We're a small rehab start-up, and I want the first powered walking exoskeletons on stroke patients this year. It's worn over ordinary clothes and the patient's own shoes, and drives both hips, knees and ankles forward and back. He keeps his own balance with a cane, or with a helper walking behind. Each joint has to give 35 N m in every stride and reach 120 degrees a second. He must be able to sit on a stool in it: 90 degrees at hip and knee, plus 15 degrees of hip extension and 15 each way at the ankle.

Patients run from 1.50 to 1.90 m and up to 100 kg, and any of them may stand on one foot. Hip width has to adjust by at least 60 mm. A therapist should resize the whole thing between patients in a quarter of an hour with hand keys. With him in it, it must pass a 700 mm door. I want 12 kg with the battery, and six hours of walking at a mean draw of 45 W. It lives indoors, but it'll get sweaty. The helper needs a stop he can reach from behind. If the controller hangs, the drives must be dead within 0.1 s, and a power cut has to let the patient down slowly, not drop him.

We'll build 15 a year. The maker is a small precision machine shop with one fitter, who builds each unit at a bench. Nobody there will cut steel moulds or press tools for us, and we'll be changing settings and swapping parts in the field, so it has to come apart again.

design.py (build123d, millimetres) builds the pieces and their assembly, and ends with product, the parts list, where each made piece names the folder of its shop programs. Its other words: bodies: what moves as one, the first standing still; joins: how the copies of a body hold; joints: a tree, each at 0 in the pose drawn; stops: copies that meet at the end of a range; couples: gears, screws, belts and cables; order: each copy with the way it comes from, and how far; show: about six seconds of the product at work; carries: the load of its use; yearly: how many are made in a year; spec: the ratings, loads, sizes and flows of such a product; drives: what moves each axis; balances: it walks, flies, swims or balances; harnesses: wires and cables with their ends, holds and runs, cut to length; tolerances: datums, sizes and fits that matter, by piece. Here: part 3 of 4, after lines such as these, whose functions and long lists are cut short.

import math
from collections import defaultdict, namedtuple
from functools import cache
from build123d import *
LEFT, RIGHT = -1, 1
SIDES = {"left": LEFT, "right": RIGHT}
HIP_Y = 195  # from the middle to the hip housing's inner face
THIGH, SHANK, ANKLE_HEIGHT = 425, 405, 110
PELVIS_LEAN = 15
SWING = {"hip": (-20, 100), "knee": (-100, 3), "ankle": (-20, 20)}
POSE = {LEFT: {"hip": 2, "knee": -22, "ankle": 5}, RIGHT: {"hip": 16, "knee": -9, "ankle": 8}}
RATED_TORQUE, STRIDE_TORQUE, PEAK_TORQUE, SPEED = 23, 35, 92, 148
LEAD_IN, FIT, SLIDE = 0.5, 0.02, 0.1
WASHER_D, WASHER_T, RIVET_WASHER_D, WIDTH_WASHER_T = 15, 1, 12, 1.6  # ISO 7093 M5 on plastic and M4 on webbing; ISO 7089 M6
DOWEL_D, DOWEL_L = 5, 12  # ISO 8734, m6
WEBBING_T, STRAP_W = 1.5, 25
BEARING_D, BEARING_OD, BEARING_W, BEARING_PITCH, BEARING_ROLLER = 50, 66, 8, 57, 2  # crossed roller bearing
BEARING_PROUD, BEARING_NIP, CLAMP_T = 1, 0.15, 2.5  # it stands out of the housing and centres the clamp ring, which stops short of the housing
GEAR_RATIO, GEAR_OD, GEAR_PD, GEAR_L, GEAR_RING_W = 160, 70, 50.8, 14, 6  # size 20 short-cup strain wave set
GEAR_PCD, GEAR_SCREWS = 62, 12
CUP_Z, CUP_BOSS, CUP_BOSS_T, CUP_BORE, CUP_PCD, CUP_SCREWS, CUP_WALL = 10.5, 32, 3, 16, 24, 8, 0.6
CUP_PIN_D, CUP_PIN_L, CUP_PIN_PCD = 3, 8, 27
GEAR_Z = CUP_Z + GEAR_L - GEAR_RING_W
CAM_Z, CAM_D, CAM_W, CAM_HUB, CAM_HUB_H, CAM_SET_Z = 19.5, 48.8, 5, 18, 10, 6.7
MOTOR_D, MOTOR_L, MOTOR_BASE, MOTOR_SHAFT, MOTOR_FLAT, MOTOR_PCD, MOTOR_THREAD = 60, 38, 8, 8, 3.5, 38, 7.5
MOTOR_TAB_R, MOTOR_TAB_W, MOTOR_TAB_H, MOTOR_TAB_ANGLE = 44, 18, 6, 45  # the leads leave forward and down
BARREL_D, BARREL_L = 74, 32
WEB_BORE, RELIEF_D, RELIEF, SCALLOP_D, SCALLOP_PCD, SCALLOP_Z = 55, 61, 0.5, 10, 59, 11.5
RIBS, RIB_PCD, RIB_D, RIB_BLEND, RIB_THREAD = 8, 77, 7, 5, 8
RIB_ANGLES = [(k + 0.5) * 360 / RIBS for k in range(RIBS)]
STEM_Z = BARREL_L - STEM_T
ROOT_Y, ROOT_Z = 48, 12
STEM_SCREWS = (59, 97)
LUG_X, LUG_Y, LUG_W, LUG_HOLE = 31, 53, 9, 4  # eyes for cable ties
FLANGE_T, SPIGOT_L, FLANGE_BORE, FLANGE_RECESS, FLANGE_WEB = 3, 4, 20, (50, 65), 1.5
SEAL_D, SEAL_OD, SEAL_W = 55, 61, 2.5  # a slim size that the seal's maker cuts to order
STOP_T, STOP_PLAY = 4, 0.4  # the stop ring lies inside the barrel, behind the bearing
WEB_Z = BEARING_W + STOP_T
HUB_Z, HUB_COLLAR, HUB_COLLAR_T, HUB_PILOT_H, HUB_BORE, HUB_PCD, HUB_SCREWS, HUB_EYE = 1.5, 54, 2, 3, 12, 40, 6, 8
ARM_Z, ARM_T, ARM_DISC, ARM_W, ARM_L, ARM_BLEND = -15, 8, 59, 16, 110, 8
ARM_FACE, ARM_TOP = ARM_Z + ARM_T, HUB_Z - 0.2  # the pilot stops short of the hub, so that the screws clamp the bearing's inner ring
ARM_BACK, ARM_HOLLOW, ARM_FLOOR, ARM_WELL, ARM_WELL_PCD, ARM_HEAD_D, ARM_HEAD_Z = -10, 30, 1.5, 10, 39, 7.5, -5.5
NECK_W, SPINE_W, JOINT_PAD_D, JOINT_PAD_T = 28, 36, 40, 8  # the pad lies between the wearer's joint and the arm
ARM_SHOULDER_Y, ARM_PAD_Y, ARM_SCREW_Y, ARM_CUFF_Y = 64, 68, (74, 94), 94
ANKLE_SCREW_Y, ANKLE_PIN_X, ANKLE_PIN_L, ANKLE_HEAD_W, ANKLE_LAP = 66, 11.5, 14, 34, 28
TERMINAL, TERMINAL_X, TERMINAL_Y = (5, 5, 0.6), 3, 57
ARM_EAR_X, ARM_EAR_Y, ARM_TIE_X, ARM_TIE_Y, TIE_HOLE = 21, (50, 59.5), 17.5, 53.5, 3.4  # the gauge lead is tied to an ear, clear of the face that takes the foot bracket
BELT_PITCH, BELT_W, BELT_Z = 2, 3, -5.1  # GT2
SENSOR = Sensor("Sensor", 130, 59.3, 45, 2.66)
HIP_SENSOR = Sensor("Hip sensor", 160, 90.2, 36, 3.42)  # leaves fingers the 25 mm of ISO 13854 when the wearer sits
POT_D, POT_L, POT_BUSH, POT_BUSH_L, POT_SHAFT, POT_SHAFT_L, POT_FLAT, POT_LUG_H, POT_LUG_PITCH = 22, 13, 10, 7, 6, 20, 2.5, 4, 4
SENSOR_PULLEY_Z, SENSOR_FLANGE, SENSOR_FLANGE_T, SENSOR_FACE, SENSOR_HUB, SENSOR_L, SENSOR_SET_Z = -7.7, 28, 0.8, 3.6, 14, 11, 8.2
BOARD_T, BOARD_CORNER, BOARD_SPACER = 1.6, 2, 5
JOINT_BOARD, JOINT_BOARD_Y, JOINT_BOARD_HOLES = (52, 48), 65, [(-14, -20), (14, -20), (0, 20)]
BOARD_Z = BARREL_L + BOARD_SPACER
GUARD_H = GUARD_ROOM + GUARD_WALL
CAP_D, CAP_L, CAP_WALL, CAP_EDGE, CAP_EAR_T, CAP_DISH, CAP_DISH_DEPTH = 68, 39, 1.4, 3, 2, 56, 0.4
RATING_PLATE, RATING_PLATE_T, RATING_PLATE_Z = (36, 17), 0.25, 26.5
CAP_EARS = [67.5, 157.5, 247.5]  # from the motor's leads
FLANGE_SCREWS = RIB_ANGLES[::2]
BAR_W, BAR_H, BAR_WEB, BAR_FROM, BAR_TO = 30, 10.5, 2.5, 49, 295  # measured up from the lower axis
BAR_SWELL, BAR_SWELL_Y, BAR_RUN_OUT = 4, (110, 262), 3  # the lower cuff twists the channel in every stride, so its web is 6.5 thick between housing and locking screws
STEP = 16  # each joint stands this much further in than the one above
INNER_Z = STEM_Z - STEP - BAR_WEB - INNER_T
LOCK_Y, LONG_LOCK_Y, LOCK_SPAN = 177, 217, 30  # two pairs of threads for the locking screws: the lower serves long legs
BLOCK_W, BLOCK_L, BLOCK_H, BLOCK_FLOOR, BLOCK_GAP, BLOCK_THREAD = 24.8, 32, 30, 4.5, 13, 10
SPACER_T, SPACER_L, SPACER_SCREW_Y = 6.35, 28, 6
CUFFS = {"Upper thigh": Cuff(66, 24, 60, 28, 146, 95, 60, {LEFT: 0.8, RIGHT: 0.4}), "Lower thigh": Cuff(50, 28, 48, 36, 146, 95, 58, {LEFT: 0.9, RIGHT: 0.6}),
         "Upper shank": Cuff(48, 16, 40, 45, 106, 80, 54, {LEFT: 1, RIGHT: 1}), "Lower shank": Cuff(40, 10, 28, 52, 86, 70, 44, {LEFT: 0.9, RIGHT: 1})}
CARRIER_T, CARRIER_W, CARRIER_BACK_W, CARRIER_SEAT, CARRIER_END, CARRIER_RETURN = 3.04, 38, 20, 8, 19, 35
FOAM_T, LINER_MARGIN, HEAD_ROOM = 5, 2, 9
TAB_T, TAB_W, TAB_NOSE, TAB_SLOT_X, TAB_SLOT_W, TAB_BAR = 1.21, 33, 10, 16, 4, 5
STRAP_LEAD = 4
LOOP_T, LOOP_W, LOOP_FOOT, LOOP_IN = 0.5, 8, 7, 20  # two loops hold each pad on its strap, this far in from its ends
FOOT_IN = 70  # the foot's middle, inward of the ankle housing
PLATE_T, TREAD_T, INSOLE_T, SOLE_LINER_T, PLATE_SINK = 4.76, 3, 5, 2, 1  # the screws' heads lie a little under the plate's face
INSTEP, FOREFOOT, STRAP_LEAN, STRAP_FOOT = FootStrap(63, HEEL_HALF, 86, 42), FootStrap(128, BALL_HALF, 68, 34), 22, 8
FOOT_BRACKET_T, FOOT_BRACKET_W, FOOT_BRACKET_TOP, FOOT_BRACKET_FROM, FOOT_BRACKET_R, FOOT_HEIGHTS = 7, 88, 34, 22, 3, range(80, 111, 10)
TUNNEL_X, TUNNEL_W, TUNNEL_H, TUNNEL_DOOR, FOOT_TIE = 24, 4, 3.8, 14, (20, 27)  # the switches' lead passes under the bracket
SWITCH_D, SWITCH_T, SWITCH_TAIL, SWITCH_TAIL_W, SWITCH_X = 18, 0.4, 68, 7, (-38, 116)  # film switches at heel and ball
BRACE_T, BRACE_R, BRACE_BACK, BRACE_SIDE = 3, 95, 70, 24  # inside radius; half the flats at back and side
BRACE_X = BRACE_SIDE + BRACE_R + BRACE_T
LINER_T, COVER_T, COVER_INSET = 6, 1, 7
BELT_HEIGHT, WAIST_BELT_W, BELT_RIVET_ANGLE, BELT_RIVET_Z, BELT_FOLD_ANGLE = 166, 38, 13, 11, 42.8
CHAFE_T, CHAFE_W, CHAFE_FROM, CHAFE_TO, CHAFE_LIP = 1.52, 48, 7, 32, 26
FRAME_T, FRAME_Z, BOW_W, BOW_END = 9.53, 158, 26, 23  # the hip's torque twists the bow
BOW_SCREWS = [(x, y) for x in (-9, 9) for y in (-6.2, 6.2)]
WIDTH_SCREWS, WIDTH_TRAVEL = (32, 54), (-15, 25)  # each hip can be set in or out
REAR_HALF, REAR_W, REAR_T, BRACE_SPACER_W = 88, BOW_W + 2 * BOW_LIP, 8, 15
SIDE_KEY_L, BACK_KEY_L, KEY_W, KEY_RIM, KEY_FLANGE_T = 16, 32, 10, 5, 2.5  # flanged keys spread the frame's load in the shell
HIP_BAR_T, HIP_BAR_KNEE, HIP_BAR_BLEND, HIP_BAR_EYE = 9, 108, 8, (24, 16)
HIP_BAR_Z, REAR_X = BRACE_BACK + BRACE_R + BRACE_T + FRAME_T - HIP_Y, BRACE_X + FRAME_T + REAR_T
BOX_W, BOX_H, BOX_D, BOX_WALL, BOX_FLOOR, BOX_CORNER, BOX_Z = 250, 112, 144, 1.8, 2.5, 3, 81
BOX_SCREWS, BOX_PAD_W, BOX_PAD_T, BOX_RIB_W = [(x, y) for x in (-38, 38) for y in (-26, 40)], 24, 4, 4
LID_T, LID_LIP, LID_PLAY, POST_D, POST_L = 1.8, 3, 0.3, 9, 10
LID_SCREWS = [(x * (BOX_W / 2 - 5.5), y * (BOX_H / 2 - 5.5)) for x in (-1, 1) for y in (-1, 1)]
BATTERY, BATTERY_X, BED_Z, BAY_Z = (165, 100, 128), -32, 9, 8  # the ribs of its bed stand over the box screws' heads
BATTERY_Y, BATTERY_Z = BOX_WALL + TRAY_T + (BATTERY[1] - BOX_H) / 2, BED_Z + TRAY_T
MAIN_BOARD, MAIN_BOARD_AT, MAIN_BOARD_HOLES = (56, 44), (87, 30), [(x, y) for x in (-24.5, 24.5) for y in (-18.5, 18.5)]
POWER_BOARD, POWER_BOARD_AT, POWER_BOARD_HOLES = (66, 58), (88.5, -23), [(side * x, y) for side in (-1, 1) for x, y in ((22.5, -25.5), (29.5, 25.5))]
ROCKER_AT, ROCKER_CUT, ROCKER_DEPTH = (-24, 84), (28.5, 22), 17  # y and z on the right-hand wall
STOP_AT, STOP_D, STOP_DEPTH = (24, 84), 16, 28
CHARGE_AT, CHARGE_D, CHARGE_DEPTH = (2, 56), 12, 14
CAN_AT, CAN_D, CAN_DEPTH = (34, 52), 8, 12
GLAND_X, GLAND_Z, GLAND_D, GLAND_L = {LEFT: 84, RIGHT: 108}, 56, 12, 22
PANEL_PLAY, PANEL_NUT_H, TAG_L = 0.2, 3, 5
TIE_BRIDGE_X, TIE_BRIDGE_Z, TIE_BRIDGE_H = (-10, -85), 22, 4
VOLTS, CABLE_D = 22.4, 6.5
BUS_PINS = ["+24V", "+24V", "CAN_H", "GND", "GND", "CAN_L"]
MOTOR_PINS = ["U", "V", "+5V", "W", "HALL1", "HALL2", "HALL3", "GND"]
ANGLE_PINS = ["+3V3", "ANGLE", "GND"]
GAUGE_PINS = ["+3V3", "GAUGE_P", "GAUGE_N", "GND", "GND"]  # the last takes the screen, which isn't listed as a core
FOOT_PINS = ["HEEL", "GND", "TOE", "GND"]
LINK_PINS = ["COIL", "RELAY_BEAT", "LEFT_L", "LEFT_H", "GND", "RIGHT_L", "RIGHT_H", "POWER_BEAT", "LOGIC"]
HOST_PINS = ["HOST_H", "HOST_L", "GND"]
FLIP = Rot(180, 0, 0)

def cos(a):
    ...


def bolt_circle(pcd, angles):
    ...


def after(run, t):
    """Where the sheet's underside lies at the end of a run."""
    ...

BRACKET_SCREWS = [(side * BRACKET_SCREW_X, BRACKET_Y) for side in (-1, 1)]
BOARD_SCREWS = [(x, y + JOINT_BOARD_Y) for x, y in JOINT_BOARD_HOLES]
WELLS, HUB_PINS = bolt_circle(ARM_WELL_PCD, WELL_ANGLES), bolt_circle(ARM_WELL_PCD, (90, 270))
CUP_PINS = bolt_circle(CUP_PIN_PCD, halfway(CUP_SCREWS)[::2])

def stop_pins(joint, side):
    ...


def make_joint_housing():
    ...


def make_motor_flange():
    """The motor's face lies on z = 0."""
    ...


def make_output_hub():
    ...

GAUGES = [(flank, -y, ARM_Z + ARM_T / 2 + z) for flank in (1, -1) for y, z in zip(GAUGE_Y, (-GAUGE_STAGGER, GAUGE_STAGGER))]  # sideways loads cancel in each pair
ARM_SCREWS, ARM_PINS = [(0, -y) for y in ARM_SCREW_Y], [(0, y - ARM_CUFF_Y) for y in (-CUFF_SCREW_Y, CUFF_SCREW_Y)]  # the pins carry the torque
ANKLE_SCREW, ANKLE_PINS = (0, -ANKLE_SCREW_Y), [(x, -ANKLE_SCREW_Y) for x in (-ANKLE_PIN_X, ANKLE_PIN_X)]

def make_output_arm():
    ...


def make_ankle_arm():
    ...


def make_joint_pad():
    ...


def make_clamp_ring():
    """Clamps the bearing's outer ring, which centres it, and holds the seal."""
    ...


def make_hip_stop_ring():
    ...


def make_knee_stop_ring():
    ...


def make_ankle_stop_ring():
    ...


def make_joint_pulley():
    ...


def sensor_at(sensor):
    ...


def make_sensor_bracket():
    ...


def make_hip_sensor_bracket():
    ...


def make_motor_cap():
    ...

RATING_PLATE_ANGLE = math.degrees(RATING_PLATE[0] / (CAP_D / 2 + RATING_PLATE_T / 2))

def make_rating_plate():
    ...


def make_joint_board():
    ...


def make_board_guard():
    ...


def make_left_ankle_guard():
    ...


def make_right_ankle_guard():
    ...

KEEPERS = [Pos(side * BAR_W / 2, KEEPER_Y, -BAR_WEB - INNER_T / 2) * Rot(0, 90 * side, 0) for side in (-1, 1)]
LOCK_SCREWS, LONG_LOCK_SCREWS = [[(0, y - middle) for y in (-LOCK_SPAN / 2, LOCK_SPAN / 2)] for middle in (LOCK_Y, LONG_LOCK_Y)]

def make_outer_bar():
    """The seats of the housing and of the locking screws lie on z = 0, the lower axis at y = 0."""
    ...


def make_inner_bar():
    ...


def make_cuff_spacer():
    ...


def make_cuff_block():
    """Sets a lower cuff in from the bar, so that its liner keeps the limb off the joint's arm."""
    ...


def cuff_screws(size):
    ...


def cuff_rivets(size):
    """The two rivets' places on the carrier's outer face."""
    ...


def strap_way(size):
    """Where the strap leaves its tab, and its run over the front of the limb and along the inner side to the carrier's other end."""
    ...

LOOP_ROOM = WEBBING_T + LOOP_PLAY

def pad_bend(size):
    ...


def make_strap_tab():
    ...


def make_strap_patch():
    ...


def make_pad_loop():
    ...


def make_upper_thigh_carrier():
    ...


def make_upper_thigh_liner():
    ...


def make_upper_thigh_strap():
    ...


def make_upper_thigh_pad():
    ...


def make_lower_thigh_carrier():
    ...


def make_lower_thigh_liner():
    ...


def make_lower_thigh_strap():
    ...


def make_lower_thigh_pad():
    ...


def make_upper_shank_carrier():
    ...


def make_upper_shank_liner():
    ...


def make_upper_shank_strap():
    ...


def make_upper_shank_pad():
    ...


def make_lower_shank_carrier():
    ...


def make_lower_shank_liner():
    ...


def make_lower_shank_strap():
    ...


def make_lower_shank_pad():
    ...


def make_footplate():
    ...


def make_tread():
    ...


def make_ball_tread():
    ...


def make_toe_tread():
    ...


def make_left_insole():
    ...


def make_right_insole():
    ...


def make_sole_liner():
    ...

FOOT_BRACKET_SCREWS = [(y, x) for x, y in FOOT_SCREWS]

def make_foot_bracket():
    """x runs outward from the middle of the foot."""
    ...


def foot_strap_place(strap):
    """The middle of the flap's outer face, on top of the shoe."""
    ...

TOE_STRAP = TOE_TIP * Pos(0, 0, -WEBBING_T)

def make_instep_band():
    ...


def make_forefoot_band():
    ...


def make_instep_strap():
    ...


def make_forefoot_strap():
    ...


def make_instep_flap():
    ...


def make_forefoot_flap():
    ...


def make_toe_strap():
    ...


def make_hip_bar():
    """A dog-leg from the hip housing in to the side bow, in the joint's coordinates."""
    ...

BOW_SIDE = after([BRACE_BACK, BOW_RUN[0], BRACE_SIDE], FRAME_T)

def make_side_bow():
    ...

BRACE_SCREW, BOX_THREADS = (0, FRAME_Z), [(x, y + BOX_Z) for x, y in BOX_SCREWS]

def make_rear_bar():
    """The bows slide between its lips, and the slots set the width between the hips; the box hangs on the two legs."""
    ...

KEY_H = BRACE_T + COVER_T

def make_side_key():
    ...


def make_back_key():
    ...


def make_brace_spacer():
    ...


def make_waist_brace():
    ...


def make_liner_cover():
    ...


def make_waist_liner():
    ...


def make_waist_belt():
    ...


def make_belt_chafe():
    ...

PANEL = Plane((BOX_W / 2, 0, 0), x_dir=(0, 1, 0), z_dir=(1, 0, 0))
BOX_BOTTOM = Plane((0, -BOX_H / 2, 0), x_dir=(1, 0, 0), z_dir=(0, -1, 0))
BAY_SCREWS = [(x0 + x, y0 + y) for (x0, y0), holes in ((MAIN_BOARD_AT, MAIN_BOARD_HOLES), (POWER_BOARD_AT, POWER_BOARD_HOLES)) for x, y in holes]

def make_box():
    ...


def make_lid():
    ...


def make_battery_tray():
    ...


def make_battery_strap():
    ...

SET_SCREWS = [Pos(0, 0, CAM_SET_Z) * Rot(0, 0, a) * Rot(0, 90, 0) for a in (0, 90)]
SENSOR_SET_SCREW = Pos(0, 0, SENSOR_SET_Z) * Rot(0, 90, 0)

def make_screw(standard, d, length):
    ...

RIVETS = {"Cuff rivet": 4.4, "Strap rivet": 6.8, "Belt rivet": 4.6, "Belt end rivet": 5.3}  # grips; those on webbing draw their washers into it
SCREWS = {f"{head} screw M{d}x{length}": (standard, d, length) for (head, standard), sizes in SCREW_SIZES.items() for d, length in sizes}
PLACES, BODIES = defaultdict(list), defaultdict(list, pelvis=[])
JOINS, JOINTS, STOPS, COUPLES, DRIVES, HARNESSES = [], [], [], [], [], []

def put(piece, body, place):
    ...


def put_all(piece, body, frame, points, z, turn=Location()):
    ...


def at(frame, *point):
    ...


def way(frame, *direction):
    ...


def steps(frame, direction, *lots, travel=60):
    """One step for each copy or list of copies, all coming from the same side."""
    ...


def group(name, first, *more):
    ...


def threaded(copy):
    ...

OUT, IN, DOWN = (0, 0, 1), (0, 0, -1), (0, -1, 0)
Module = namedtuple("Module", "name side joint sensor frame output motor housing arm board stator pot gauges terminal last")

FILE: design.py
def joint_module(name, side, joint, frame, upper, lower):
    """One drive: the housing belongs to the upper body, the arm to the lower."""
    output, rotor_body, sensor_body = frame * Rot(0, 0, side * POSE[side][joint]), f"{name} rotor", f"{name} sensor"
    motor = frame * Pos(0, 0, BARREL_L) * Rot(0, 0, side * (90 - MOTOR_TAB_ANGLE) - 90)
    kind = HIP_SENSOR if joint == "hip" else SENSOR
    ahead, up = sensor_at(kind)
    cam, sensor = motor * Pos(0, 0, CAM_Z - BARREL_L), frame * Pos(side * ahead, up) * Rot(0, 0, 90 - 90 * side)

    def handed(z, t):
        return frame * (Pos(0, 0, z - t) if side == RIGHT else Pos(0, 0, z) * Rot(0, 180, 0))

    housing = put("Joint housing", upper, frame)
    bearing = [put("Bearing outer ring", upper, frame), put("Bearing inner ring", lower, output)]
    hub = put("Output hub", lower, output)
    cup_pins = put_all("Cup pin", lower, output, CUP_PINS, CUP_Z + CUP_BOSS_T - CUP_PIN_L)
    ring_pins = put_all("Stop pin", upper, frame, stop_pins(joint, side), BEARING_W + RELIEF)
    ring, clamp = put(f"{joint.capitalize()} stop ring", upper, handed(WEB_Z, STOP_T)), put("Clamp ring", upper, frame)
    seal = put("Lip seal", upper, frame * Pos(0, 0, -SEAL_W))
    ring_screws = put_all("Cap screw M3x10", upper, frame, bolt_circle(RIB_PCD, RIB_ANGLES), -CLAMP_T, FLIP)
    arm = put("Ankle arm" if joint == "ankle" else "Output arm", lower, output)
    pins = put_all("Drive pin", lower, output, HUB_PINS, ARM_TOP - DOWEL_L / 2)
    if joint == "ankle":
        link_pins, link_side = put_all("Ankle pin", lower, output, ANKLE_PINS, ARM_Z - ANKLE_PIN_L / 2), IN
    else:
        link_pins, link_side = put_all("Drive pin", lower, output, ARM_PINS, INNER_Z - DOWEL_L / 2), OUT
    pulley = put("Joint pulley", lower, output * Pos(0, 0, ARM_FACE))
    gauges = [put("Strain gauge", lower, output * Pos(side * flank * NECK_W / 2, y, z) * Rot(0, 90 * side * flank, 0)) for flank, y, z in GAUGES]
    terminal = put("Gauge terminal", lower, output * Pos(side * TERMINAL_X, -TERMINAL_Y, ARM_FACE))
    arm_screws = put_all("Cap screw M4x14", lower, output, bolt_circle(HUB_PCD, HUB_SCREWS), ARM_HEAD_Z, FLIP)
    pad = put("Joint pad", lower, output * Pos(0, 0, ARM_BACK - JOINT_PAD_T))
    spline = put("Circular spline", upper, frame * Pos(0, 0, GEAR_Z))
    spline_screws = put_all("Cap screw M3x12", upper, frame, bolt_circle(GEAR_PCD, GEAR_SCREWS), GEAR_Z + GEAR_RING_W)
    cup = put("Flexspline", lower, output * Pos(0, 0, CUP_Z))
    cup_screws = put_all("Cap screw M4x10", lower, output, bolt_circle(CUP_PCD, CUP_SCREWS), CUP_Z + CUP_BOSS_T)  # 12.9, at 4.5 N m, with the seat degreased
    flange = put("Motor flange", upper, motor)
    o_ring = put("O-ring", upper, motor * Pos(0, 0, -SPIGOT_L / 2))
    stator, rotor = put("Motor stator", upper, motor), put("Motor rotor", rotor_body, motor)
    motor_screws = put_all("Sunk screw M4x10", upper, motor, bolt_circle(MOTOR_PCD, 3), -SPIGOT_L, FLIP)
    generator = put("Wave generator", rotor_body, cam)
    set_screws = [s for place in SET_SCREWS for s in steps(cam * place, OUT, put("Set screw M3x5", rotor_body, cam * place * Pos(0, 0, MOTOR_FLAT + 5)))]
    flange_screws = put_all("Cap screw M3x8", upper, motor, bolt_circle(RIB_PCD, FLANGE_SCREWS), FLANGE_T)
    cap = put("Motor cap", upper, motor * Pos(0, 0, FLANGE_T))
    plate = put("Rating plate", upper, frame * Rot(0, 0, 90 - 90 * side - RATING_PLATE_ANGLE / 2)
                * Location(Plane((CAP_D / 2 + RATING_PLATE_T, 0, BARREL_L + FLANGE_T + RATING_PLATE_Z), x_dir=(0, 1, 0), z_dir=(-1, 0, 0))))
    cap_screws = put_all("Cap screw M3x12", upper, motor, bolt_circle(RIB_PCD, CAP_EARS), FLANGE_T + CAP_EAR_T)
    bracket = put(f"{kind.name} bracket", upper, handed(ROOT_Z, kind.bracket_t))
    pot, pot_shaft = put("Potentiometer", upper, sensor * Pos(0, 0, ROOT_Z)), put("Potentiometer shaft", sensor_body, sensor * Pos(0, 0, ROOT_Z))
    pot_nut = put("Potentiometer nut", upper, sensor * Pos(0, 0, ROOT_Z - kind.bracket_t - PANEL_NUT_H))
    small = put("Sensor pulley", sensor_body, sensor * Pos(0, 0, SENSOR_PULLEY_Z))
    small_screw = put("Set screw M3x5", sensor_body, sensor * Pos(0, 0, SENSOR_PULLEY_Z) * SENSOR_SET_SCREW * Pos(0, 0, POT_FLAT + 5))
    bracket_screws = put_all("Cap screw M3x8", upper, frame, BRACKET_SCREWS, ROOT_Z - kind.bracket_t, FLIP)
    belt = put(f"{kind.name} belt", upper, frame * Pos(0, 0, BELT_Z) * Rot(0, 0, 90 - side * kind.angle))
    spacers = put_all("Board spacer", upper, frame, BOARD_SCREWS, BARREL_L)
    board = put("Joint board", upper, frame * Pos(0, JOINT_BOARD_Y, BOARD_Z))
    guard = put(f"{name.capitalize()} guard" if joint == "ankle" else "Board guard", upper, frame * Pos(0, JOINT_BOARD_Y, BOARD_Z + BOARD_T))
    board_screws = put_all("Button screw M2.5x16", upper, frame, BOARD_SCREWS, BOARD_Z + BOARD_T + GUARD_H)

    for host, how, parts in ((arm, "press", [*pins, *link_pins, pulley]), (arm, "glue", [*gauges, terminal, pad]), (hub, "press", cup_pins), (housing, "press", ring_pins),
                             (clamp, "press", [seal]), (cap, "glue", [plate])):
        JOINS.extend([part, host, how] for part in parts)
    hinge, ends = {"type": "hinge", "on": upper, "at": at(frame, 0, 0, BEARING_W / 2), "axis": [0, 1, 0]}, [swing - POSE[side][joint] for swing in SWING[joint]]
    JOINTS.extend([{"name": name, **hinge, "moves": lower, "range": ends}, {"name": rotor_body, **hinge, "moves": rotor_body},
                   {"name": sensor_body, **hinge, "moves": sensor_body, "at": at(sensor, 0, 0, ROOT_Z)}])
    STOPS.extend({"joint": name, "at": end, "between": [hub, ring]} for end in ends)
    COUPLES.extend([{"follows": rotor_body, "drive": name, "ratio": -GEAR_RATIO, "between": [generator, cup], "unit": True},
                    {"follows": sensor_body, "drive": name, "between": [small, pulley], "belt": belt}])
    DRIVES.append({"joint": name, "by": [stator, rotor], "rated": RATED_TORQUE, "peak": PEAK_TORQUE, "speed": SPEED, "brake": False})

    order = group(f"{name} drive", housing, *steps(frame, IN, ring_pins, ring),
                  group(f"{name} bearing", hub, *steps(frame, OUT, cup_pins), *steps(frame, IN, bearing)), *steps(frame, IN, f"@{name} bearing", clamp, ring_screws, seal),
                  group(f"{name} arm", arm, *steps(frame, link_side, link_pins), *steps(frame, OUT, pins, pulley, [*gauges, terminal])),
                  *steps(frame, IN, f"@{name} arm", arm_screws), *steps(frame, OUT, spline, spline_screws, cup, cup_screws),
                  group(f"{name} motor", [stator, rotor], *steps(frame, IN, flange, motor_screws, o_ring, generator), *set_screws),
                  *steps(frame, OUT, f"@{name} motor", flange_screws),
                  group(f"{name} angle sensor", [pot, pot_shaft], *steps(frame, IN, bracket, pot_nut, small), *steps(sensor, (1, 0, 0), small_screw)),
                  *steps(frame, IN, f"@{name} angle sensor", bracket_screws), threaded(belt),  # endless: it is slipped over the bare arm
                  *steps(frame, IN, pad), *steps(frame, OUT, spacers, board, guard, board_screws, cap, cap_screws), *steps(frame, (side, 0, 0), plate, travel=15))
    return Module(name, side, joint, sensor, frame, output, motor, housing, arm, board, stator, pot, gauges, terminal, cap_screws[0]), order


def cuff(name, size, side, body, seat, screw):
    """A cuff on its seat; gives the steps that build it and screw it on."""
    frame = seat * Location(Plane((0, 0, 0), x_dir=(side, 0, 0), z_dir=IN))
    (at_tab, at_end), (start, (bend, *_)) = cuff_rivets(size), strap_way(size)
    slid, (pad_r, pad_angle) = 1 + CUFFS[size].pad_at[side] * (bend[1] - pad_bend(size)[1] - 2), pad_bend(size)
    loop_in = math.degrees(LOOP_IN / (pad_r + FOAM_T / 2))
    at_pad, *at_loops = [frame * start * after([STRAP_LEAD, (bend[0], slid + angle)], WEBBING_T) * Pos(0, 0, WEBBING_T) for angle in (0, loop_in, pad_angle - loop_in)]
    carrier = put(f"{size} carrier", body, frame)
    liner = put(f"{size} liner", body, frame * Pos(0, 0, CARRIER_T))
    tab = put("Strap tab", body, frame * at_tab * Pos(0, 0, -TAB_T))
    strap = put(f"{size} strap", body, frame * start)
    doubler = put("Strap patch", body, frame * at_end * Pos(0, 0, -2 * WEBBING_T) * Rot(0, 0, 180))
    washer = put("Rivet washer", body, frame * at_end * Pos(0, 0, CARRIER_T - RIVETS["Strap rivet"]))
    pad = put(f"{size} pad", body, at_pad)
    loops = [put("Pad loop", body, place * Pos(0, 0, -LOOP_ROOM - LOOP_T) * Rot(0, 0, 90)) for place in at_loops]
    rivets = [put(rivet, body, frame * place * Pos(0, 0, CARRIER_T)) for rivet, place in (("Cuff rivet", at_tab), ("Strap rivet", at_end))]
    screws = put_all(screw, body, frame, cuff_screws(size), CARRIER_T)
    JOINS.extend([[liner, carrier, "glue"], [doubler, strap, "sew"], *[[loop, pad, "sew"] for loop in loops],
                  [pad, strap, "sew"],  # the loops are sewn shut over the strap, under its tail, and the pad can be pushed along it
                  [strap, tab, "tie"]])  # no knot: a loop through the tab's eye, closed by hook and loop
    return [group(name, carrier, *steps(frame * at_tab, IN, tab, rivets[0]), threaded(strap), *steps(frame * at_end, IN, doubler, washer, rivets[1]), *steps(frame, (0, 1, 0), liner, pad),
                  *map(threaded, loops)),
            *steps(frame, (-1, 0, 0), f"@{name}", travel=300), *steps(frame, OUT, screws, travel=30)]


def bars(body, upper, lower):
    """The telescopic pair between two drives; gives the steps that fit the inner bar to the upper drive, the outer bar to the lower, and lock them."""
    inner = put("Inner bar", body, upper.output * Pos(0, 0, INNER_Z))
    inner_screws = put_all("Sunk screw M5x20", body, upper.output, ARM_SCREWS, ARM_Z, FLIP)
    web = lower.frame * Pos(0, 0, STEM_Z)
    outer = put("Outer bar", body, web)
    block = put("Cuff block", body, web * Pos(0, STEM_SCREWS[1], -BAR_WEB) * FLIP)
    outer_screws = [put(screw, body, web * Pos(0, y, -BAR_WEB - under) * FLIP) for screw, y, under in zip(("Cap screw M6x10", "Cap screw M6x14"), STEM_SCREWS, (0, BLOCK_FLOOR))]
    keepers = [step for place in KEEPERS for step in steps(web * place, OUT, put("Button screw M3x4", body, web * place))]
    locks = put_all("Button screw M6x10", body, upper.output, LOCK_SCREWS, STEM_Z - STEP)
    return (outer, steps(upper.output, OUT, inner) + steps(upper.output, IN, inner_screws), steps(lower.frame, IN, outer, block, outer_screws),
            keepers + steps(upper.output, OUT, locks))


def foot(body, side, ankle):
    frame = ankle.output * Location(Plane((0, -ANKLE_HEIGHT - PLATE_T, -FOOT_IN), x_dir=(side, 0, 0), z_dir=(0, 1, 0)))
    across = frame * Rot(0, 0, -90 * side)
    plate = put("Footplate", body, frame)
    bracket = put("Foot bracket", body, across * Pos(0, 0, PLATE_T))
    screws = put_all("Sunk screw M3x8", body, across, FOOT_BRACKET_SCREWS, PLATE_SINK, FLIP)
    treads = [put(tread, body, frame * Pos(0, 0, -TREAD_T)) for tread in ("Tread", "Ball tread", "Toe tread")]
    switches = [put("Foot switch", body, frame * Pos(x, 0, PLATE_T) * Rot(0, 0, turn)) for x, turn in zip(SWITCH_X, (0, 180))]
    insole = put("Left insole" if side == LEFT else "Right insole", body, frame * Pos(0, 0, PLATE_T))
    liner = put("Sole liner", body, frame * Pos(0, 0, PLATE_T + INSOLE_T))
    bands, straps = [], []
    for name, strap in (("Instep", INSTEP), ("Forefoot", FOREFOOT)):
        top = frame * foot_strap_place(strap) * Rot(0, 0, 90 + 90 * side)
        bands.append(put(f"{name} band", body, frame * Pos(0, 0, -WEBBING_T)))
        straps += [put(f"{name} strap", body, top * Pos(0, 0, WEBBING_T)), put(f"{name} flap", body, top * Rot(0, 0, 180))]
        JOINS.extend([*[[end, bands[-1], "sew"] for end in straps[-2:]],
                      [straps[-1], straps[-2], "sew"]])  # no seam: the flap closes on the strap by hook and loop
    toe_strap = put("Toe strap", body, frame * TOE_STRAP)
    height_screw = put("Button screw M6x16", body, ankle.output * Pos(*ANKLE_SCREW, ARM_Z - FOOT_BRACKET_T) * FLIP)
    JOINS.extend([[toe_strap, straps[-1], "sew"], [liner, insole, "glue"], *[[layer, plate, "glue"] for layer in (*treads, *bands, insole, *switches)]])
    order = [group(body, plate, *steps(frame, OUT, bracket), *steps(frame, IN, screws, treads, bands), *steps(frame, OUT, switches, insole, liner, travel=80),
                   *steps(top, IN, *straps, travel=100), threaded(toe_strap)),
             *steps(ankle.output, IN, f"@{body}", travel=150), *steps(ankle.output, IN, height_screw)]
    return frame, bracket, switches, order


Leg = namedtuple("Leg", "hip knee ankle thigh_bar shank_bar sole bracket switches")


def leg(word, side):
    thigh, shank, foot_body = f"{word} thigh", f"{word} shank", f"{word} foot"
    hip, hip_order = joint_module(f"{word} hip", side, "hip", hip_frame(side), "pelvis", thigh)
    knee, knee_order = joint_module(f"{word} knee", side, "knee", hip.output * Pos(0, -THIGH, -STEP), thigh, shank)
    ankle, ankle_order = joint_module(f"{word} ankle", side, "ankle", knee.output * Pos(0, -SHANK, -STEP), shank, foot_body)
    thigh_bar, thigh_inner, thigh_outer, thigh_lock = bars(thigh, hip, knee)
    shank_bar, shank_inner, shank_outer, shank_lock = bars(shank, knee, ankle)
    sole_frame, bracket, switches, foot_order = foot(foot_body, side, ankle)
    block = Pos(0, STEM_SCREWS[1], STEM_Z - BAR_WEB - BLOCK_H)
    spacer, short, long = hip.output * Pos(0, -LOCK_Y, INNER_Z - SPACER_T), "Button screw M4x10", "Button screw M4x16"
    seats = {"Upper thigh": (thigh, spacer, long), "Lower thigh": (thigh, knee.frame * block, short),
             "Upper shank": (shank, knee.output * Pos(0, -ARM_CUFF_Y, ARM_Z), short), "Lower shank": (shank, ankle.frame * block, short)}
    ankle_order["steps"] += shank_outer + foot_order
    knee_order["steps"] += [*thigh_outer, *shank_inner, ankle_order, *steps(knee.output, (0, -1, 0), f"@{ankle.name} drive", travel=200), *shank_lock]
    hip_order["steps"] += [*thigh_inner, knee_order, *steps(hip.output, (0, -1, 0), f"@{knee.name} drive", travel=200), *thigh_lock,
                           *steps(spacer, IN, put("Cuff spacer", thigh, spacer))]
    for size, seat in seats.items():
        hip_order["steps"] += cuff(f"{word} {size.lower()} cuff", size, side, *seat)
    screws = put_all("Cap screw M6x16", "pelvis", hip.frame, [(0, y) for y in STEM_SCREWS], STEM_Z - HIP_BAR_T, FLIP)
    order = [hip_order, *steps(hip.frame, OUT, f"@{hip.name} drive", travel=250), *steps(hip.frame, IN, screws)]
    return Leg(hip, knee, ankle, thigh_bar, shank_bar, sole_frame, bracket, switches), order


STANCE = POSE[RIGHT]["hip"] - PELVIS_LEAN
HIP_HEIGHT = THIGH * cos(STANCE) + SHANK * cos(STANCE + POSE[RIGHT]["knee"]) + ANKLE_HEIGHT + PLATE_T + TREAD_T
PELVIS = Pos(0, 0, HIP_HEIGHT) * Rot(0, -PELVIS_LEAN, 0)
BOX = PELVIS * Location(Plane((REAR_X, 0, BOX_Z), x_dir=(0, 1, 0), z_dir=(1, 0, 0)))


def hip_frame(side):
    return PELVIS * Pos(0, side * HIP_Y, 0) * Rot(0, 0, 90 + 90 * side) * Rot(90, 0, 0)


def behind(x):
    """A sheet at the wearer's back, its underside x behind the hips; z points forward."""
    return PELVIS * Location(Plane((x, 0, 0), x_dir=(0, -1, 0), z_dir=(-1, 0, 0)))


def pelvic_frame():
    order = [{"put": [put("Rear bar", "pelvis", behind(REAR_X))]}]
    for word, side in SIDES.items():
        frame = behind(BRACE_X + FRAME_T) * Pos(0, FRAME_Z) * Rot(0, 0, 90 + 90 * side)
        bolts = [(x, 0) for x in WIDTH_SCREWS]
        bow, bar = put("Side bow", "pelvis", frame), put("Hip bar", "pelvis", hip_frame(side))
        order += [group(f"{word} side", bow, *steps(frame * BOW_SIDE, IN, bar), *steps(frame * BOW_SIDE, OUT, put_all("Sunk screw M5x16", "pelvis", frame * BOW_SIDE, BOW_SCREWS, FRAME_T))),
                  *steps(frame, OUT, f"@{word} side"),
                  *steps(frame, IN, put_all("Washer M6", "pelvis", frame, bolts, -REAR_T, FLIP), put_all("Cap screw M6x18", "pelvis", frame, bolts, -REAR_T - WIDTH_WASHER_T, FLIP))]
    return order


def waist():
    frame = behind(BRACE_X)
    front = PELVIS * Location(Plane((-BRACE_X - WEBBING_T, 0, BELT_HEIGHT), x_dir=(0, 1, 0), z_dir=(1, 0, 0)))
    spacer, brace = put("Brace spacer", "pelvis", behind(BRACE_X + FRAME_T)), put("Waist brace", "pelvis", frame)
    cover, liner = put("Liner cover", "pelvis", behind(BRACE_X - BRACE_T)), put("Waist liner", "pelvis", behind(BRACE_X - BRACE_T - COVER_T))
    belt = put("Waist belt", "pelvis", front)

    def round_to(side, angle):
        return frame * Pos(0, BELT_HEIGHT) * Rot(0, 0, 90 + 90 * side) * after([BRACE_BACK, (BRACE_R, 90), 2 * BRACE_SIDE, (BRACE_R, angle)], BRACE_T)

    chafe = put("Belt chafe", "pelvis", round_to(LEFT, CHAFE_FROM) * Pos(0, 0, -CHAFE_T))
    left, right, holes = round_to(LEFT, BELT_RIVET_ANGLE), round_to(RIGHT, BELT_RIVET_ANGLE), [(0, -BELT_RIVET_Z), (0, BELT_RIVET_Z)]
    fit = [*steps(left, IN, chafe, put_all("Belt rivet", "pelvis", left, holes, RIVETS["Belt rivet"] - CHAFE_T)), threaded(belt),
           *steps(right, IN, put_all("Rivet washer", "pelvis", right, holes, BRACE_T + SLIDE - RIVETS["Belt end rivet"]), put_all("Belt end rivet", "pelvis", right, holes, BRACE_T + SLIDE))]
    keys = [("Side key", hip_frame(side) * Pos(0, FRAME_Z, HIP_BAR_Z - FRAME_T) * FLIP) for side in SIDES.values()]
    screw_on = [step for key, place in [("Back key", frame * Pos(*BRACE_SCREW)), *keys]
                for step in steps(place, OUT, put(key, "pelvis", place), put("Sunk screw M5x25", "pelvis", place * Pos(0, 0, KEY_H + KEY_FLANGE_T)))]
    JOINS.extend([[cover, liner, "glue"], [belt, chafe, "tie"]])  # no knot: a loop through the chafe's eye, closed by hook and loop
    return [*steps(frame, OUT, spacer), group("brace", brace, *fit), *steps(frame, (0, 1, 0), "@brace", travel=200),
            group("liner", liner, *steps(frame, (0, 1, 0), cover, travel=200)), *steps(frame, (0, 1, 0), "@liner", travel=200), *screw_on]


def on_panel(spot):
    return BOX * Location(PANEL) * Pos(*spot)


def gland_place(side):
    return BOX * Location(BOX_BOTTOM) * Pos(GLAND_X[side], GLAND_Z)


def rear_box():
    box = put("Box", "pelvis", BOX)
    inserts = put_all("Insert M3", "pelvis", BOX, LID_SCREWS, BOX_D) + put_all("Insert M2.5", "pelvis", BOX, BAY_SCREWS, BAY_Z)
    main, power = put("Main board", "pelvis", BOX * Pos(*MAIN_BOARD_AT, BAY_Z)), put("Power board", "pelvis", BOX * Pos(*POWER_BOARD_AT, BAY_Z))
    switch = put("Main switch", "pelvis", on_panel(ROCKER_AT))
    lift = [BOX_D / 2 * v for v in way(BOX, *OUT)]
    past_post = {"put": [power], "path": [lift, [POST_D * v for v in way(BOX, 0, 1, 0)], lift]}
    fit = [*steps(BOX, OUT, inserts, travel=160), past_post, *steps(BOX, OUT, main, put_all("Cap screw M2.5x6", "pelvis", BOX, BAY_SCREWS, BAY_Z + BOARD_T), travel=160)]
    panel = [("Charge socket", on_panel(CHARGE_AT), CHARGE_DEPTH + TAG_L), ("CAN socket", on_panel(CAN_AT), CAN_DEPTH + TAG_L), ("Stop button", on_panel(STOP_AT), STOP_DEPTH + TAG_L)]
    for piece, place, length in [("Cable gland", gland_place(side), GLAND_L / 2) for side in SIDES.values()] + panel:
        off = [round(length * v, 3) for v in way(place, *IN)], [round(BOX_D * v, 3) for v in way(BOX, *OUT)]
        fit += [*steps(place, OUT, put(piece, "pelvis", place)), {"put": [put(f"{piece} nut", "pelvis", place * Pos(0, 0, -BOX_WALL - PANEL_NUT_H))], "path": off}]
    fit += steps(BOX, (1, 0, 0), switch)
    tray = put("Battery tray", "pelvis", BOX * Pos(BATTERY_X, BATTERY_Y, BED_Z))
    hangers = [put("Button screw M5x16" if y > 0 else "Button screw M5x10", "pelvis", BOX * Pos(x, y, BOX_PAD_T + WASHER_T)) for x, y in BOX_SCREWS]
    battery = put("Battery", "pelvis", BOX * Pos(BATTERY_X, BATTERY_Y, BATTERY_Z))
    strap = put("Battery strap", "pelvis", BOX * Pos(BATTERY_X, BATTERY_Y, BOX_FLOOR + 0.5))
    JOINS.extend([[switch, box, "snap"], [tray, box, "glue"],
                  [strap, battery, "tie"],  # no knot: its ends lap by hook and loop
                  *[[insert, box, "press"] for insert in inserts]])  # knurled, and melted in
    return [group("box", box, *fit),
            *steps(BOX, OUT, "@box", put_all("Washer M5", "pelvis", BOX, BOX_SCREWS, BOX_PAD_T), hangers, tray, battery, travel=160), threaded(strap),
            *steps(BOX, OUT, put("Lid", "pelvis", BOX * Pos(0, 0, BOX_D)), put_all("Button screw M3x8", "pelvis", BOX, LID_SCREWS, BOX_D + LID_T))]


ORDER, LEGS = pelvic_frame(), {}
for word, side in SIDES.items():
    LEGS[side], leg_order = leg(word, side)
    ORDER += leg_order
ORDER += waist() + rear_box()


# ================================================================ wiring
# Battery, 22.4 V, 25 A with all six motors at their rating: three rails leave the power board, and the charger comes in behind a 3 A fuse.
#   Each leg, 22.4 V, 12.6 A: a 15 A blade fuse, which lets a stride's peaks pass, a transistor switch (two of 50 A side by side) and a 16 A relay in series, and one cable with doubled cores from hip board to knee board to ankle board.
#     Stop button and main switch each open both transistor and relay, by wire. The relay closes first, without current; the transistor then charges the leg with about 7 A.
#     Each of the two stays on only while the main board toggles a line of its own: 21 ms after a hang, a reset, a lost supply or a loose link, or the hand control's stop, both are off.
#     A relay at rest lays 0.33 ohm across its leg's rail: the motors then brake through their bridges' diodes, and the leg gives way slowly.
#   Logic, 22.4 V: 1 A fuse, main switch, relay coils and main board, which makes 5 V and 3.3 V. It talks to each leg on that cable's twisted CAN pair, and to a host on the M8 socket.
# Each joint board makes its own 5 V (Hall sensors) and 3.3 V (processor, potentiometer, gauges).
#   Motor: 4.2 A without end, 6.5 A for a stride's 35 N m, 11 A at most in walking, 16 A for the peak while the gauges watch it; the processor sums its heat from the current. The board's bridge feeds it by the motor lead on J3,
#   which also brings the three Hall sensors. There are no holding brakes or fans.
#   Potentiometer: J4. Gauge bridge: J5, screened. Heel and toe switches: J6 of the ankle boards.
MOTOR_AMPS = 4.2
LEG_CORES = [("red", 0.75), ("orange", 0.75), ("yellow", 0.25), ("black", 0.75), ("blue", 0.75), ("green", 0.25)]  # colour, mm2
MOTOR_WIRES = {"U": "AWG20 red", "V": "AWG20 black", "W": "AWG20 white", "+5V": "AWG26 green", "HALL1": "AWG26 yellow", "HALL2": "AWG26 brown", "HALL3": "AWG26 grey", "GND": "AWG26 blue"}
GAUGE_CABLE_D, FOOT_CABLE_D = 2.4, 3.2
GAUGE_LOOP = {"hip": 245, "knee": 165, "ankle": 185}
ON_BAR = STEM_Z - STEP + CABLE_D / 2
ON_SWELL, SWELL_SLACK = ON_BAR + BAR_SWELL, 1.3
CABLE_OFF, THIGH_TIES, SHANK_TIE = 9.5, (140, 262), 200  # the cable lies beside the locking screws; its ties count down from the axis above
HIP_LOOP, KNEE_LOOP = 375, 365  # from the lug to the outer bar's first tie: still slack with the links at 485, through the joint's whole range

class Side:
    """Points and directions of a joint's frame as ahead, up and outward, so that both legs share them."""

    def __init__(self, frame, side):
        self.frame, self.side = frame, side

    def __call__(self, ahead, up, out):
        return at(self.frame, self.side * ahead, up, out)

    def way(self, ahead, up, out):
        return way(self.frame, self.side * ahead, up, out)

    def tie(self, copy, spot, along, **more):
        return {"tie": copy, "at": self(*spot), "along": self.way(*along), **more}

    def strip(self, body, spot, along):
        return {"by": "strip", "body": body, "at": self(*spot), "along": self.way(*along)}


def socket(board, ref, **more):
    return {"board": board, "ref": ref, **more}


def terminals(copy, by, place, point, out, row, pitch):
    return {"on": copy, "by": by, "at": at(place, *point), "out": way(place, *out), "row": way(place, *row), "pitch": pitch}


def lead(name, after_copy, plug, unit, run, wires, cover=None):
    """Single wires from a board's socket to one unit, pin to pin."""
    HARNESSES.append({"name": name, "after": after_copy, "ends": {"plug": plug, "unit": unit}, "runs": [{"via": ["plug", *run, "unit"], **({"cover": cover} if cover else {})}],
                      "wires": [[net, f"plug.{k}", f"unit.{k}", size, amps] for k, (net, size, amps) in enumerate(wires, 1)]})


def leg_pins(word):
    """The bus as the power board names it."""
    return [net.replace("+", f"{word.upper()}_").replace("CAN", word.upper()) for net in BUS_PINS]


def bus_socket(module, ahead):
    return socket(module.board, "J2" if ahead * module.side > 0 else "J1", amps=8.5, keyed="both sockets carry the same bus")


def leg_cable(name, motors, after_copy, ends, holds, run, jacket, loose, first_nets=BUS_PINS):
    """The white cable. Where it must turn sharply into a plug its jacket ends early, and its cores go on loose."""
    loaded = [(colour, mm2, 0.05 if "CAN" in net else round(motors * MOTOR_AMPS / 2, 1)) for net, (colour, mm2) in zip(BUS_PINS, LEG_CORES)]
    cores = list(enumerate(zip(first_nets, BUS_PINS, loaded), 1))
    HARNESSES.append({"name": name, "after": after_copy, "ends": ends, "holds": holds, "runs": [run],
                      "wires": [[net, f"{loose[0]}.{k}", f"{loose[1]}.{k}", f"{mm2} mm2 {colour} flex", amps] for k, (_, net, (colour, mm2, amps)) in cores],
                      "cables": [{"kind": "white 4x0.75 + 2x0.25 robot cable, twisted pairs", "d": CABLE_D, "from": jacket[0], "to": jacket[1],
                                  "cores": [[net if net == first else f"{first}>{net}", str(k), str(k), f"{colour} {mm2} mm2", amps] for k, (first, net, (colour, mm2, amps)) in cores]}]})


def gauge_pads(module, out, nets):
    middle = module.output * Pos(module.side * TERMINAL_X, -TERMINAL_Y, ARM_FACE + GAUGE_CABLE_D / 2)
    pads = [at(middle, x * TERMINAL[0] / 4, y * TERMINAL[1] / 4, 0) for x in (-module.side, module.side) for y in (-1, 1)]
    return {"on": module.terminal, "by": "solder", "at": at(middle, 0, 0, 0), "out": way(middle, *out),
            "pins": {str(k): pad for k, (net, pad) in enumerate(zip(GAUGE_PINS, pads), 1) if net in nets}}


def wire_module(module):
    upper, lower, name = Side(module.frame, module.side), Side(module.output, module.side), module.name.capitalize()
    lead(f"{name} motor lead", module.last, socket(module.board, "J3", amps=8.5),
         terminals(module.stator, "lead", module.motor, (MOTOR_TAB_R, 0, MOTOR_BASE + 2), (1, 0, 0), (0, 1, 0), 2.1),
         [148, upper(14, 47, 66), upper(42, 24, 56), upper(56, -12, 47), upper(50, -34, 43)],
         [(net, f"{MOTOR_WIRES[net]} silicone", MOTOR_AMPS if net in "UVW" else 0.02) for net in MOTOR_PINS], "white sleeve")
    lead(f"{name} angle lead", module.last, socket(module.board, "J4"),
         terminals(module.pot, "solder", module.sensor, (0, 0, ROOT_Z + POT_L + POT_LUG_H), OUT, (0, module.side, 0), POT_LUG_PITCH),
         [75, upper(12, 70, 54), upper(44, 73, 48)] if module.joint == "hip" else [68, upper(8, 64, 53), upper(34, 52, 48)],
         [(net, f"AWG28 {colour} silicone", 0.001) for net, colour in zip(ANGLE_PINS, ("red", "yellow", "green"))], "twisted")
    on_arm = ARM_FACE + GAUGE_CABLE_D / 2
    HARNESSES.append({"name": f"{name} gauge lead", "after": module.terminal,  # soldered and tied while the arm lies on the bench
                      "ends": {"plug": socket(module.board, "J5", after=module.last), "gauges": gauge_pads(module, (-module.side, 0, 0), GAUGE_PINS)},
                      "holds": {"lug": upper.tie(module.housing, (-29.3, LUG_Y, BARREL_L + GAUGE_CABLE_D / 2), (-1, -2, 0), after=module.last),
                                "arm": lower.tie(module.arm, (-ARM_TIE_X, -TERMINAL_Y, on_arm), (1, 0, 0))},
                      "runs": [["plug", 85, upper(-10, 76, 60), upper(-25, 72, 48), "lug",
                                GAUGE_LOOP[module.joint], upper(-50, 15, 24), upper(-60, -25, 10), upper(-43, -55, -3), "arm", 19.5, "gauges"]],
                      "cables": [{"kind": "grey 4x0.05 screened flex cable", "d": GAUGE_CABLE_D, "from": "plug", "to": "gauges",
                                  "cores": [[net, str(k), str(k), colour, 0.02] for k, (net, colour) in enumerate(zip(GAUGE_PINS, ("red", "green", "white", "black")), 1)]}]})
    wire_bridge(module, lower, name)


def wire_bridge(module, arm, name):
    """The gauges' own leads, dressed flat to the terminal and fixed by the gauges' coat. One flank stretches as the other shortens.
    The front pair comes up through the ear, beyond the belt's sweep."""
    on_face, under_ear, beside = ARM_FACE + GAUGE_CABLE_D / 2, ARM_BACK - 2, NECK_W / 2 + 1
    front = [arm(beside, 1 - ARM_EAR_Y[0], under_ear), arm(ARM_TIE_X, -ARM_TIE_Y, under_ear), arm(ARM_TIE_X, -ARM_TIE_Y, on_face), arm(12, -TERMINAL_Y, on_face)]
    rear = [arm(-beside, -44, ARM_BACK), arm(-beside, -45, on_face), arm(-10, -49, on_face), arm(-6, -54, on_face)]
    legs = [(("+3V3", "GAUGE_N"), [39, *front]), (("GAUGE_P", "GND"), [34, *front]), (("+3V3", "GAUGE_P"), [34, *rear]), (("GAUGE_N", "GND"), [30, *rear])]
    for k, (gauge, (flank, y, z), (nets, run)) in enumerate(zip(module.gauges, GAUGES, legs), 1):
        HARNESSES.append({"name": f"{name} gauge {k}", "after": module.terminal, "runs": [{"via": ["gauge", *run, "pads"], "dressed": True}],
                          "ends": {"gauge": terminals(gauge, "lead", module.output, (module.side * flank * (NECK_W / 2 + 0.8), y, z), DOWN, OUT, 0.8),
                                   "pads": gauge_pads(module, (2 * module.side * flank, flank < 0, 0), nets)},
                          "wires": [[net, f"gauge.{pin}", f"pads.{GAUGE_PINS.index(net) + 1}", "AWG32 brown PTFE", 0.01] for pin, net in enumerate(nets, 1)]})


def wire_foot(word, side, limb):
    ankle, arm, across = Side(limb.ankle.frame, side), Side(limb.ankle.output, side), Side(limb.sole * Rot(0, 0, 90 - 90 * side) * Rot(90, 0, 0), side)
    cores, fitted = list(enumerate(zip(FOOT_PINS, ("white", "brown", "green", "yellow")), 1)), f"@{limb.hip.name} drive"
    tails = {"heel": SWITCH_X[0] + SWITCH_TAIL - 2, "toe": SWITCH_X[1] - SWITCH_TAIL + 2}
    middle = sum(tails.values()) / 2
    ends = {name: terminals(copy, "solder", limb.sole, (x, 0, PLATE_T + 1), (middle - x, 0, 0), (0, 1, 0), 2.5) for (name, x), copy in zip(tails.items(), limb.switches)}
    HARNESSES.append({"name": f"{word.capitalize()} foot lead", "after": f"{word.capitalize()} insole-1",  # before the liner covers the pocket
                      "ends": {"plug": socket(limb.ankle.board, "J6", after=fitted), "strip": across.strip(f"{word} foot", (TUNNEL_X, PLATE_T + TUNNEL_H / 2, FOOT_BRACKET_FROM), IN), **ends},
                      "holds": {"lug": ankle.tie(limb.ankle.housing, (29, LUG_Y, BARREL_L + FOOT_CABLE_D / 2), (1, -4, 0), after=fitted),
                                "bracket": arm.tie(limb.bracket, (TUNNEL_X, FOOT_TIE[1] - ANKLE_HEIGHT, ARM_Z + FOOT_CABLE_D / 2), DOWN)},
                      "runs": [["plug", 80, ankle(14, 80, 64), ankle(30, 74, 46), "lug",
                                190, ankle(46, 12, 32), ankle(48, -25, 20), arm(32, -60, -4), "bracket",
                                54.5, *[across(TUNNEL_X, PLATE_T + up, out) for up, out in ((5, 53.5), (1.9, 45), (1.9, 34))], "strip", 28, "heel"], ["strip", 38, "toe"]],
                      "cables": [{"kind": "white 4x0.08 flex cable", "d": FOOT_CABLE_D, "from": "plug", "to": "strip", "cores": [[net, str(k), str(k), colour, 0.001] for k, (net, colour) in cores]}],
                      "wires": [[net, f"strip.{k}", pin, f"AWG28 {colour}", 0.001] for (k, (net, colour)), pin in zip(cores, ("heel.1", "heel.2", "toe.1", "toe.2"))]})


def wire_leg(word, side, limb):
    """In a run, each number is the free length to the next hold, and the points after it are where the fitter leads the cable."""
    hip, knee, ankle = [Side(module.frame, side) for module in limb[:3]]
    thigh, shank, box, name, fitted = Side(limb.hip.output, side), Side(limb.knee.output, side), Side(BOX, 1), word.capitalize(), f"@{limb.hip.name} drive"
    copy, gland, under, slope = 1 if side == LEFT else 2, GLAND_X[side], -BOX_H / 2 - TIE_BRIDGE_H - CABLE_D / 2, (4, -5, 5)
    holds = {"gland": {"by": f"Cable gland-{copy}", "at": at(gland_place(side), 0, 0, GLAND_L - 6), "along": box.way(*DOWN)},
             "hip bar": hip.tie(f"Hip bar-{copy}", (-3, 130.5, 7.6), slope)}
    if side == LEFT:
        holds |= {f"bridge {k}": box.tie("Box-1", (x, under, TIE_BRIDGE_Z), (-1, 0, 0)) for k, x in enumerate(TIE_BRIDGE_X, 1)}
        to_hip = [135, box(gland - 26, -102, 48), box(25, -74, 28), "bridge 1", TIE_BRIDGE_X[0] - TIE_BRIDGE_X[1], "bridge 2",
                  280, hip(-130, 36, -66), hip(-88, 110, -42), hip(-36, 156, -10)]
    else:
        to_hip = [365, box(gland + 14, -104, 34), hip(-128, 15, -48), hip(-78, 138, -24), hip(-28, 156, -10)]
    leg_cable(f"{name} hip cable", 3, "Battery strap-1",
              {"upper": socket("Power board-1", f"J{2 + copy}", amps=8.5, fitted_in_place=True, keyed="each lies over its own gland"),
               "strip": hip.strip("pelvis", (9, 115, 23.5), slope), "lower": bus_socket(limb.hip, 1)}, holds,
              ["upper", 82, "gland", *to_hip, "hip bar", 25.4, "strip", 32, "lower"], ("upper", "strip"), ("strip", "lower"),
              leg_pins(word))

    def down_the_limb(part, motors, place, body, upper, plug, ties, run):
        leg_cable(f"{name} {part} cable", motors, fitted, {"upper": bus_socket(upper, -1), "strip": place.strip(body, (-30, 90, 33), DOWN), "lower": plug},
                  {"lug": place.tie(upper.housing, (-34, LUG_Y + 2.5, STEM_Z + 4), (-1, -3, 0)), **ties},
                  ["upper", 44, place(-22, 109, 39), "strip", 35, "lug", *run, "lower"], ("strip", "lower"), ("upper", "strip"))

    down_the_limb("thigh", 2, hip, "pelvis", limb.hip, bus_socket(limb.knee, 1),
                  {f"thigh {k}": thigh.tie(limb.thigh_bar, (CABLE_OFF, -y, z), DOWN) for k, (y, z) in enumerate(zip(THIGH_TIES, (ON_BAR, ON_SWELL)), 1)},
                  [HIP_LOOP, hip(-84, 0, 38), hip(-138, -72, 40), hip(-84, -122, 35), hip(-14, -100, 22), "thigh 1", THIGH_TIES[1] - THIGH_TIES[0] + SWELL_SLACK, "thigh 2", 68])
    # Both cables are cut for the longest bars, so the shank's lies slacker than a fitted one
    down_the_limb("shank", 1, knee, f"{word} thigh", limb.knee, bus_socket(limb.ankle, -1), {"shank": shank.tie(limb.shank_bar, (CABLE_OFF, -SHANK_TIE, ON_SWELL), DOWN)},
                  [KNEE_LOOP, knee(-80, -14, 42), shank(-22, -76, 46), shank(36, -130, 30), "shank", 124, ankle(-12, 155, 40)])
    for module in limb[:3]:
        wire_module(module)
    wire_foot(word, side, limb)


def wire_box():
    box, power, main, last = Side(BOX, 1), "Power board-1", "Main board-1", "Main switch-1"

    def behind_panel(piece, by, spot, depth, pitch):
        return terminals(f"{piece}-1", by, on_panel(spot), (0, 0, -depth), IN, (1, 0, 0), pitch)

    lead("Battery lead", "Battery strap-1", socket(power, "J1"), terminals("Battery-1", "lead", BOX, (BATTERY_X + BATTERY[0] / 2, -34, 88), (1, 0, 0), (0, 1, 0), 5),
         [80, box(78, -42, 72)], [(net, f"AWG12 {colour} silicone", round(len(DRIVES) * MOTOR_AMPS)) for net, colour in (("GND", "black"), ("BATTERY", "red"))])
    lead("Switch lead", last, socket(power, "J2"), behind_panel("Main switch", "spade 6.3", ROCKER_AT, ROCKER_DEPTH + 3, 10),
         [85, box(80, -22, 72)], [("FUSED", "AWG22 red", 0.3), ("LOGIC", "AWG22 orange", 0.3)], "twisted")
    lead("Stop lead", last, socket(power, "J6"), behind_panel("Stop button", "solder", STOP_AT, STOP_DEPTH + TAG_L, 6),
         [85, box(72, 14, 66)], [("LOGIC", "AWG24 orange", 0.04), ("COIL", "AWG24 yellow", 0.04)], "twisted")
    lead("Charge lead", last, socket(power, "J5"), behind_panel("Charge socket", "solder", CHARGE_AT, CHARGE_DEPTH + TAG_L, 4),
         [55, box(94, 2, 42)], [("CHARGE", "AWG22 red", 2), ("GND", "AWG22 black", 2)], "twisted")
    lead("Host lead", last, socket(main, "J2"), behind_panel("CAN socket", "solder", CAN_AT, CAN_DEPTH + TAG_L, 2),
         [50, box(96, 33, 38)], [(net, f"AWG26 {colour}", 0.05) for net, colour in zip(HOST_PINS, ("yellow", "green", "black"))], "twisted")
    lead("Board link", last, socket(power, "J7"), socket(main, "J1"),
         [40, box(MAIN_BOARD_AT[0], 6, 34)], [(net, f"AWG26 {colour}", 0.2) for net, colour in zip(LINK_PINS, ("orange", "brown", "green", "yellow", "black", "blue", "white", "grey", "red"))])


for word, side in SIDES.items():
    wire_leg(word, side, LEGS[side])
wire_box()

# Thigh ahead of plumb, knee and ankle through one stride: heel strike, stance, push-off, swing.
GAIT = [(22, -6, 0), (15, -18, 3), (1, -9, 8), (-8, -6, 13), (-14, -12, 8), (-8, -42, -8), (14, -62, 8), (27, -36, 9)]


def stride():
    start = GAIT.index((STANCE, POSE[RIGHT]["knee"], POSE[RIGHT]["ankle"]))
    for k in range(start + 1, start + 1 + len(GAIT)):
        move = {}
        for word, side in SIDES.items():
            thigh, knee, ankle = GAIT[(k + (len(GAIT) // 2 if side == LEFT else 0)) % len(GAIT)]
            move |= {f"{word} {joint}": swing - POSE[side][joint] for joint, swing in zip(SWING, (thigh + PELVIS_LEAN, knee, ankle))}
        yield {"move": move, "seconds": 0.4, "steady": True}


def copies(piece, shape):
    return [place * shape for place in PLACES[piece]]


def screws(piece):
    return copies(piece, make_screw(*SCREWS[piece]))


if __name__ == "__main__":
    assembly = Compound(children=[
        *copies("Joint housing", make_joint_housing()),  # Joint housing
        *copies("Motor flange", make_motor_flange()),  # Motor flange
        *copies("Output hub", make_output_hub()),  # Output hub
        *copies("Output arm", make_output_arm()),  # Output arm
        *copies("Ankle arm", make_ankle_arm()),  # Ankle arm
        *copies("Joint pad", make_joint_pad()),  # Joint pad
        *copies("Clamp ring", make_clamp_ring()),  # Clamp ring
        *copies("Hip stop ring", make_hip_stop_ring()),  # Hip stop ring
        *copies("Knee stop ring", make_knee_stop_ring()),  # Knee stop ring
        *copies("Ankle stop ring", make_ankle_stop_ring()),  # Ankle stop ring
        *copies("Joint pulley", make_joint_pulley()),  # Joint pulley
        *copies("Sensor bracket", make_sensor_bracket()),  # Sensor bracket
        *copies("Hip sensor bracket", make_hip_sensor_bracket()),  # Hip sensor bracket
        *copies("Motor cap", make_motor_cap()),  # Motor cap
        *copies("Rating plate", make_rating_plate()),  # Rating plate
        *copies("Joint board", make_joint_board()),  # Joint board
        *copies("Board guard", make_board_guard()),  # Board guard
        *copies("Left ankle guard", make_left_ankle_guard()),  # Left ankle guard
        *copies("Right ankle guard", make_right_ankle_guard()),  # Right ankle guard
        *copies("Outer bar", make_outer_bar()),  # Outer bar
        *copies("Inner bar", make_inner_bar()),  # Inner bar
        *copies("Cuff spacer", make_cuff_spacer()),  # Cuff spacer
        *copies("Cuff block", make_cuff_block()),  # Cuff block
        *copies("Strap tab", make_strap_tab()),  # Strap tab
        *copies("Strap patch", make_strap_patch()),  # Strap patch
        *copies("Pad loop", make_pad_loop()),  # Pad loop
        *copies("Upper thigh carrier", make_upper_thigh_carrier()),  # Upper thigh carrier
        *copies("Upper thigh liner", make_upper_thigh_liner()),  # Upper thigh liner
        *copies("Upper thigh strap", make_upper_thigh_strap()),  # Upper thigh strap
        *copies("Upper thigh pad", make_upper_thigh_pad()),  # Upper thigh pad
        *copies("Lower thigh carrier", make_lower_thigh_carrier()),  # Lower thigh carrier
        *copies("Lower thigh liner", make_lower_thigh_liner()),  # Lower thigh liner
        *copies("Lower thigh strap", make_lower_thigh_strap()),  # Lower thigh strap
        *copies("Lower thigh pad", make_lower_thigh_pad()),  # Lower thigh pad
        *copies("Upper shank carrier", make_upper_shank_carrier()),  # Upper shank carrier
        *copies("Upper shank liner", make_upper_shank_liner()),  # Upper shank liner
        *copies("Upper shank strap", make_upper_shank_strap()),  # Upper shank strap
        *copies("Upper shank pad", make_upper_shank_pad()),  # Upper shank pad
        *copies("Lower shank carrier", make_lower_shank_carrier()),  # Lower shank carrier
        *copies("Lower shank liner", make_lower_shank_liner()),  # Lower shank liner
        *copies("Lower shank strap", make_lower_shank_strap()),  # Lower shank strap
        *copies("Lower shank pad", make_lower_shank_pad()),  # Lower shank pad
        *copies("Footplate", make_footplate()),  # Footplate
        *copies("Foot bracket", make_foot_bracket()),  # Foot bracket
        *copies("Tread", make_tread()),  # Tread
        *copies("Ball tread", make_ball_tread()),  # Ball tread
        *copies("Toe tread", make_toe_tread()),  # Toe tread
        *copies("Left insole", make_left_insole()),  # Left insole
        *copies("Right insole", make_right_insole()),  # Right insole
        *copies("Sole liner", make_sole_liner()),  # Sole liner
        *copies("Instep band", make_instep_band()),  # Instep band
        *copies("Forefoot band", make_forefoot_band()),  # Forefoot band
        *copies("Instep strap", make_instep_strap()),  # Instep strap
        *copies("Forefoot strap", make_forefoot_strap()),  # Forefoot strap
        *copies("Instep flap", make_instep_flap()),  # Instep flap
        *copies("Forefoot flap", make_forefoot_flap()),  # Forefoot flap
        *copies("Toe strap", make_toe_strap()),  # Toe strap
        *copies("Hip bar", make_hip_bar()),  # Hip bar
        *copies("Side bow", make_side_bow()),  # Side bow
        *copies("Rear bar", make_rear_bar()),  # Rear bar
        *copies("Brace spacer", make_brace_spacer()),  # Brace spacer
        *copies("Side key", make_side_key()),  # Side key
        *copies("Back key", make_back_key()),  # Back key
        *copies("Waist brace", make_waist_brace()),  # Waist brace
        *copies("Liner cover", make_liner_cover()),  # Liner cover
        *copies("Waist liner", make_waist_liner()),  # Waist liner
        *copies("Waist belt", make_waist_belt()),  # Waist belt
        *copies("Belt chafe", make_belt_chafe()),  # Belt chafe
        *copies("Box", make_box()),  # Box
        *copies("Lid", make_lid()),  # Lid
        *copies("Battery tray", make_battery_tray()),  # Battery tray
        *copies("Battery strap", make_battery_strap()),  # Battery strap
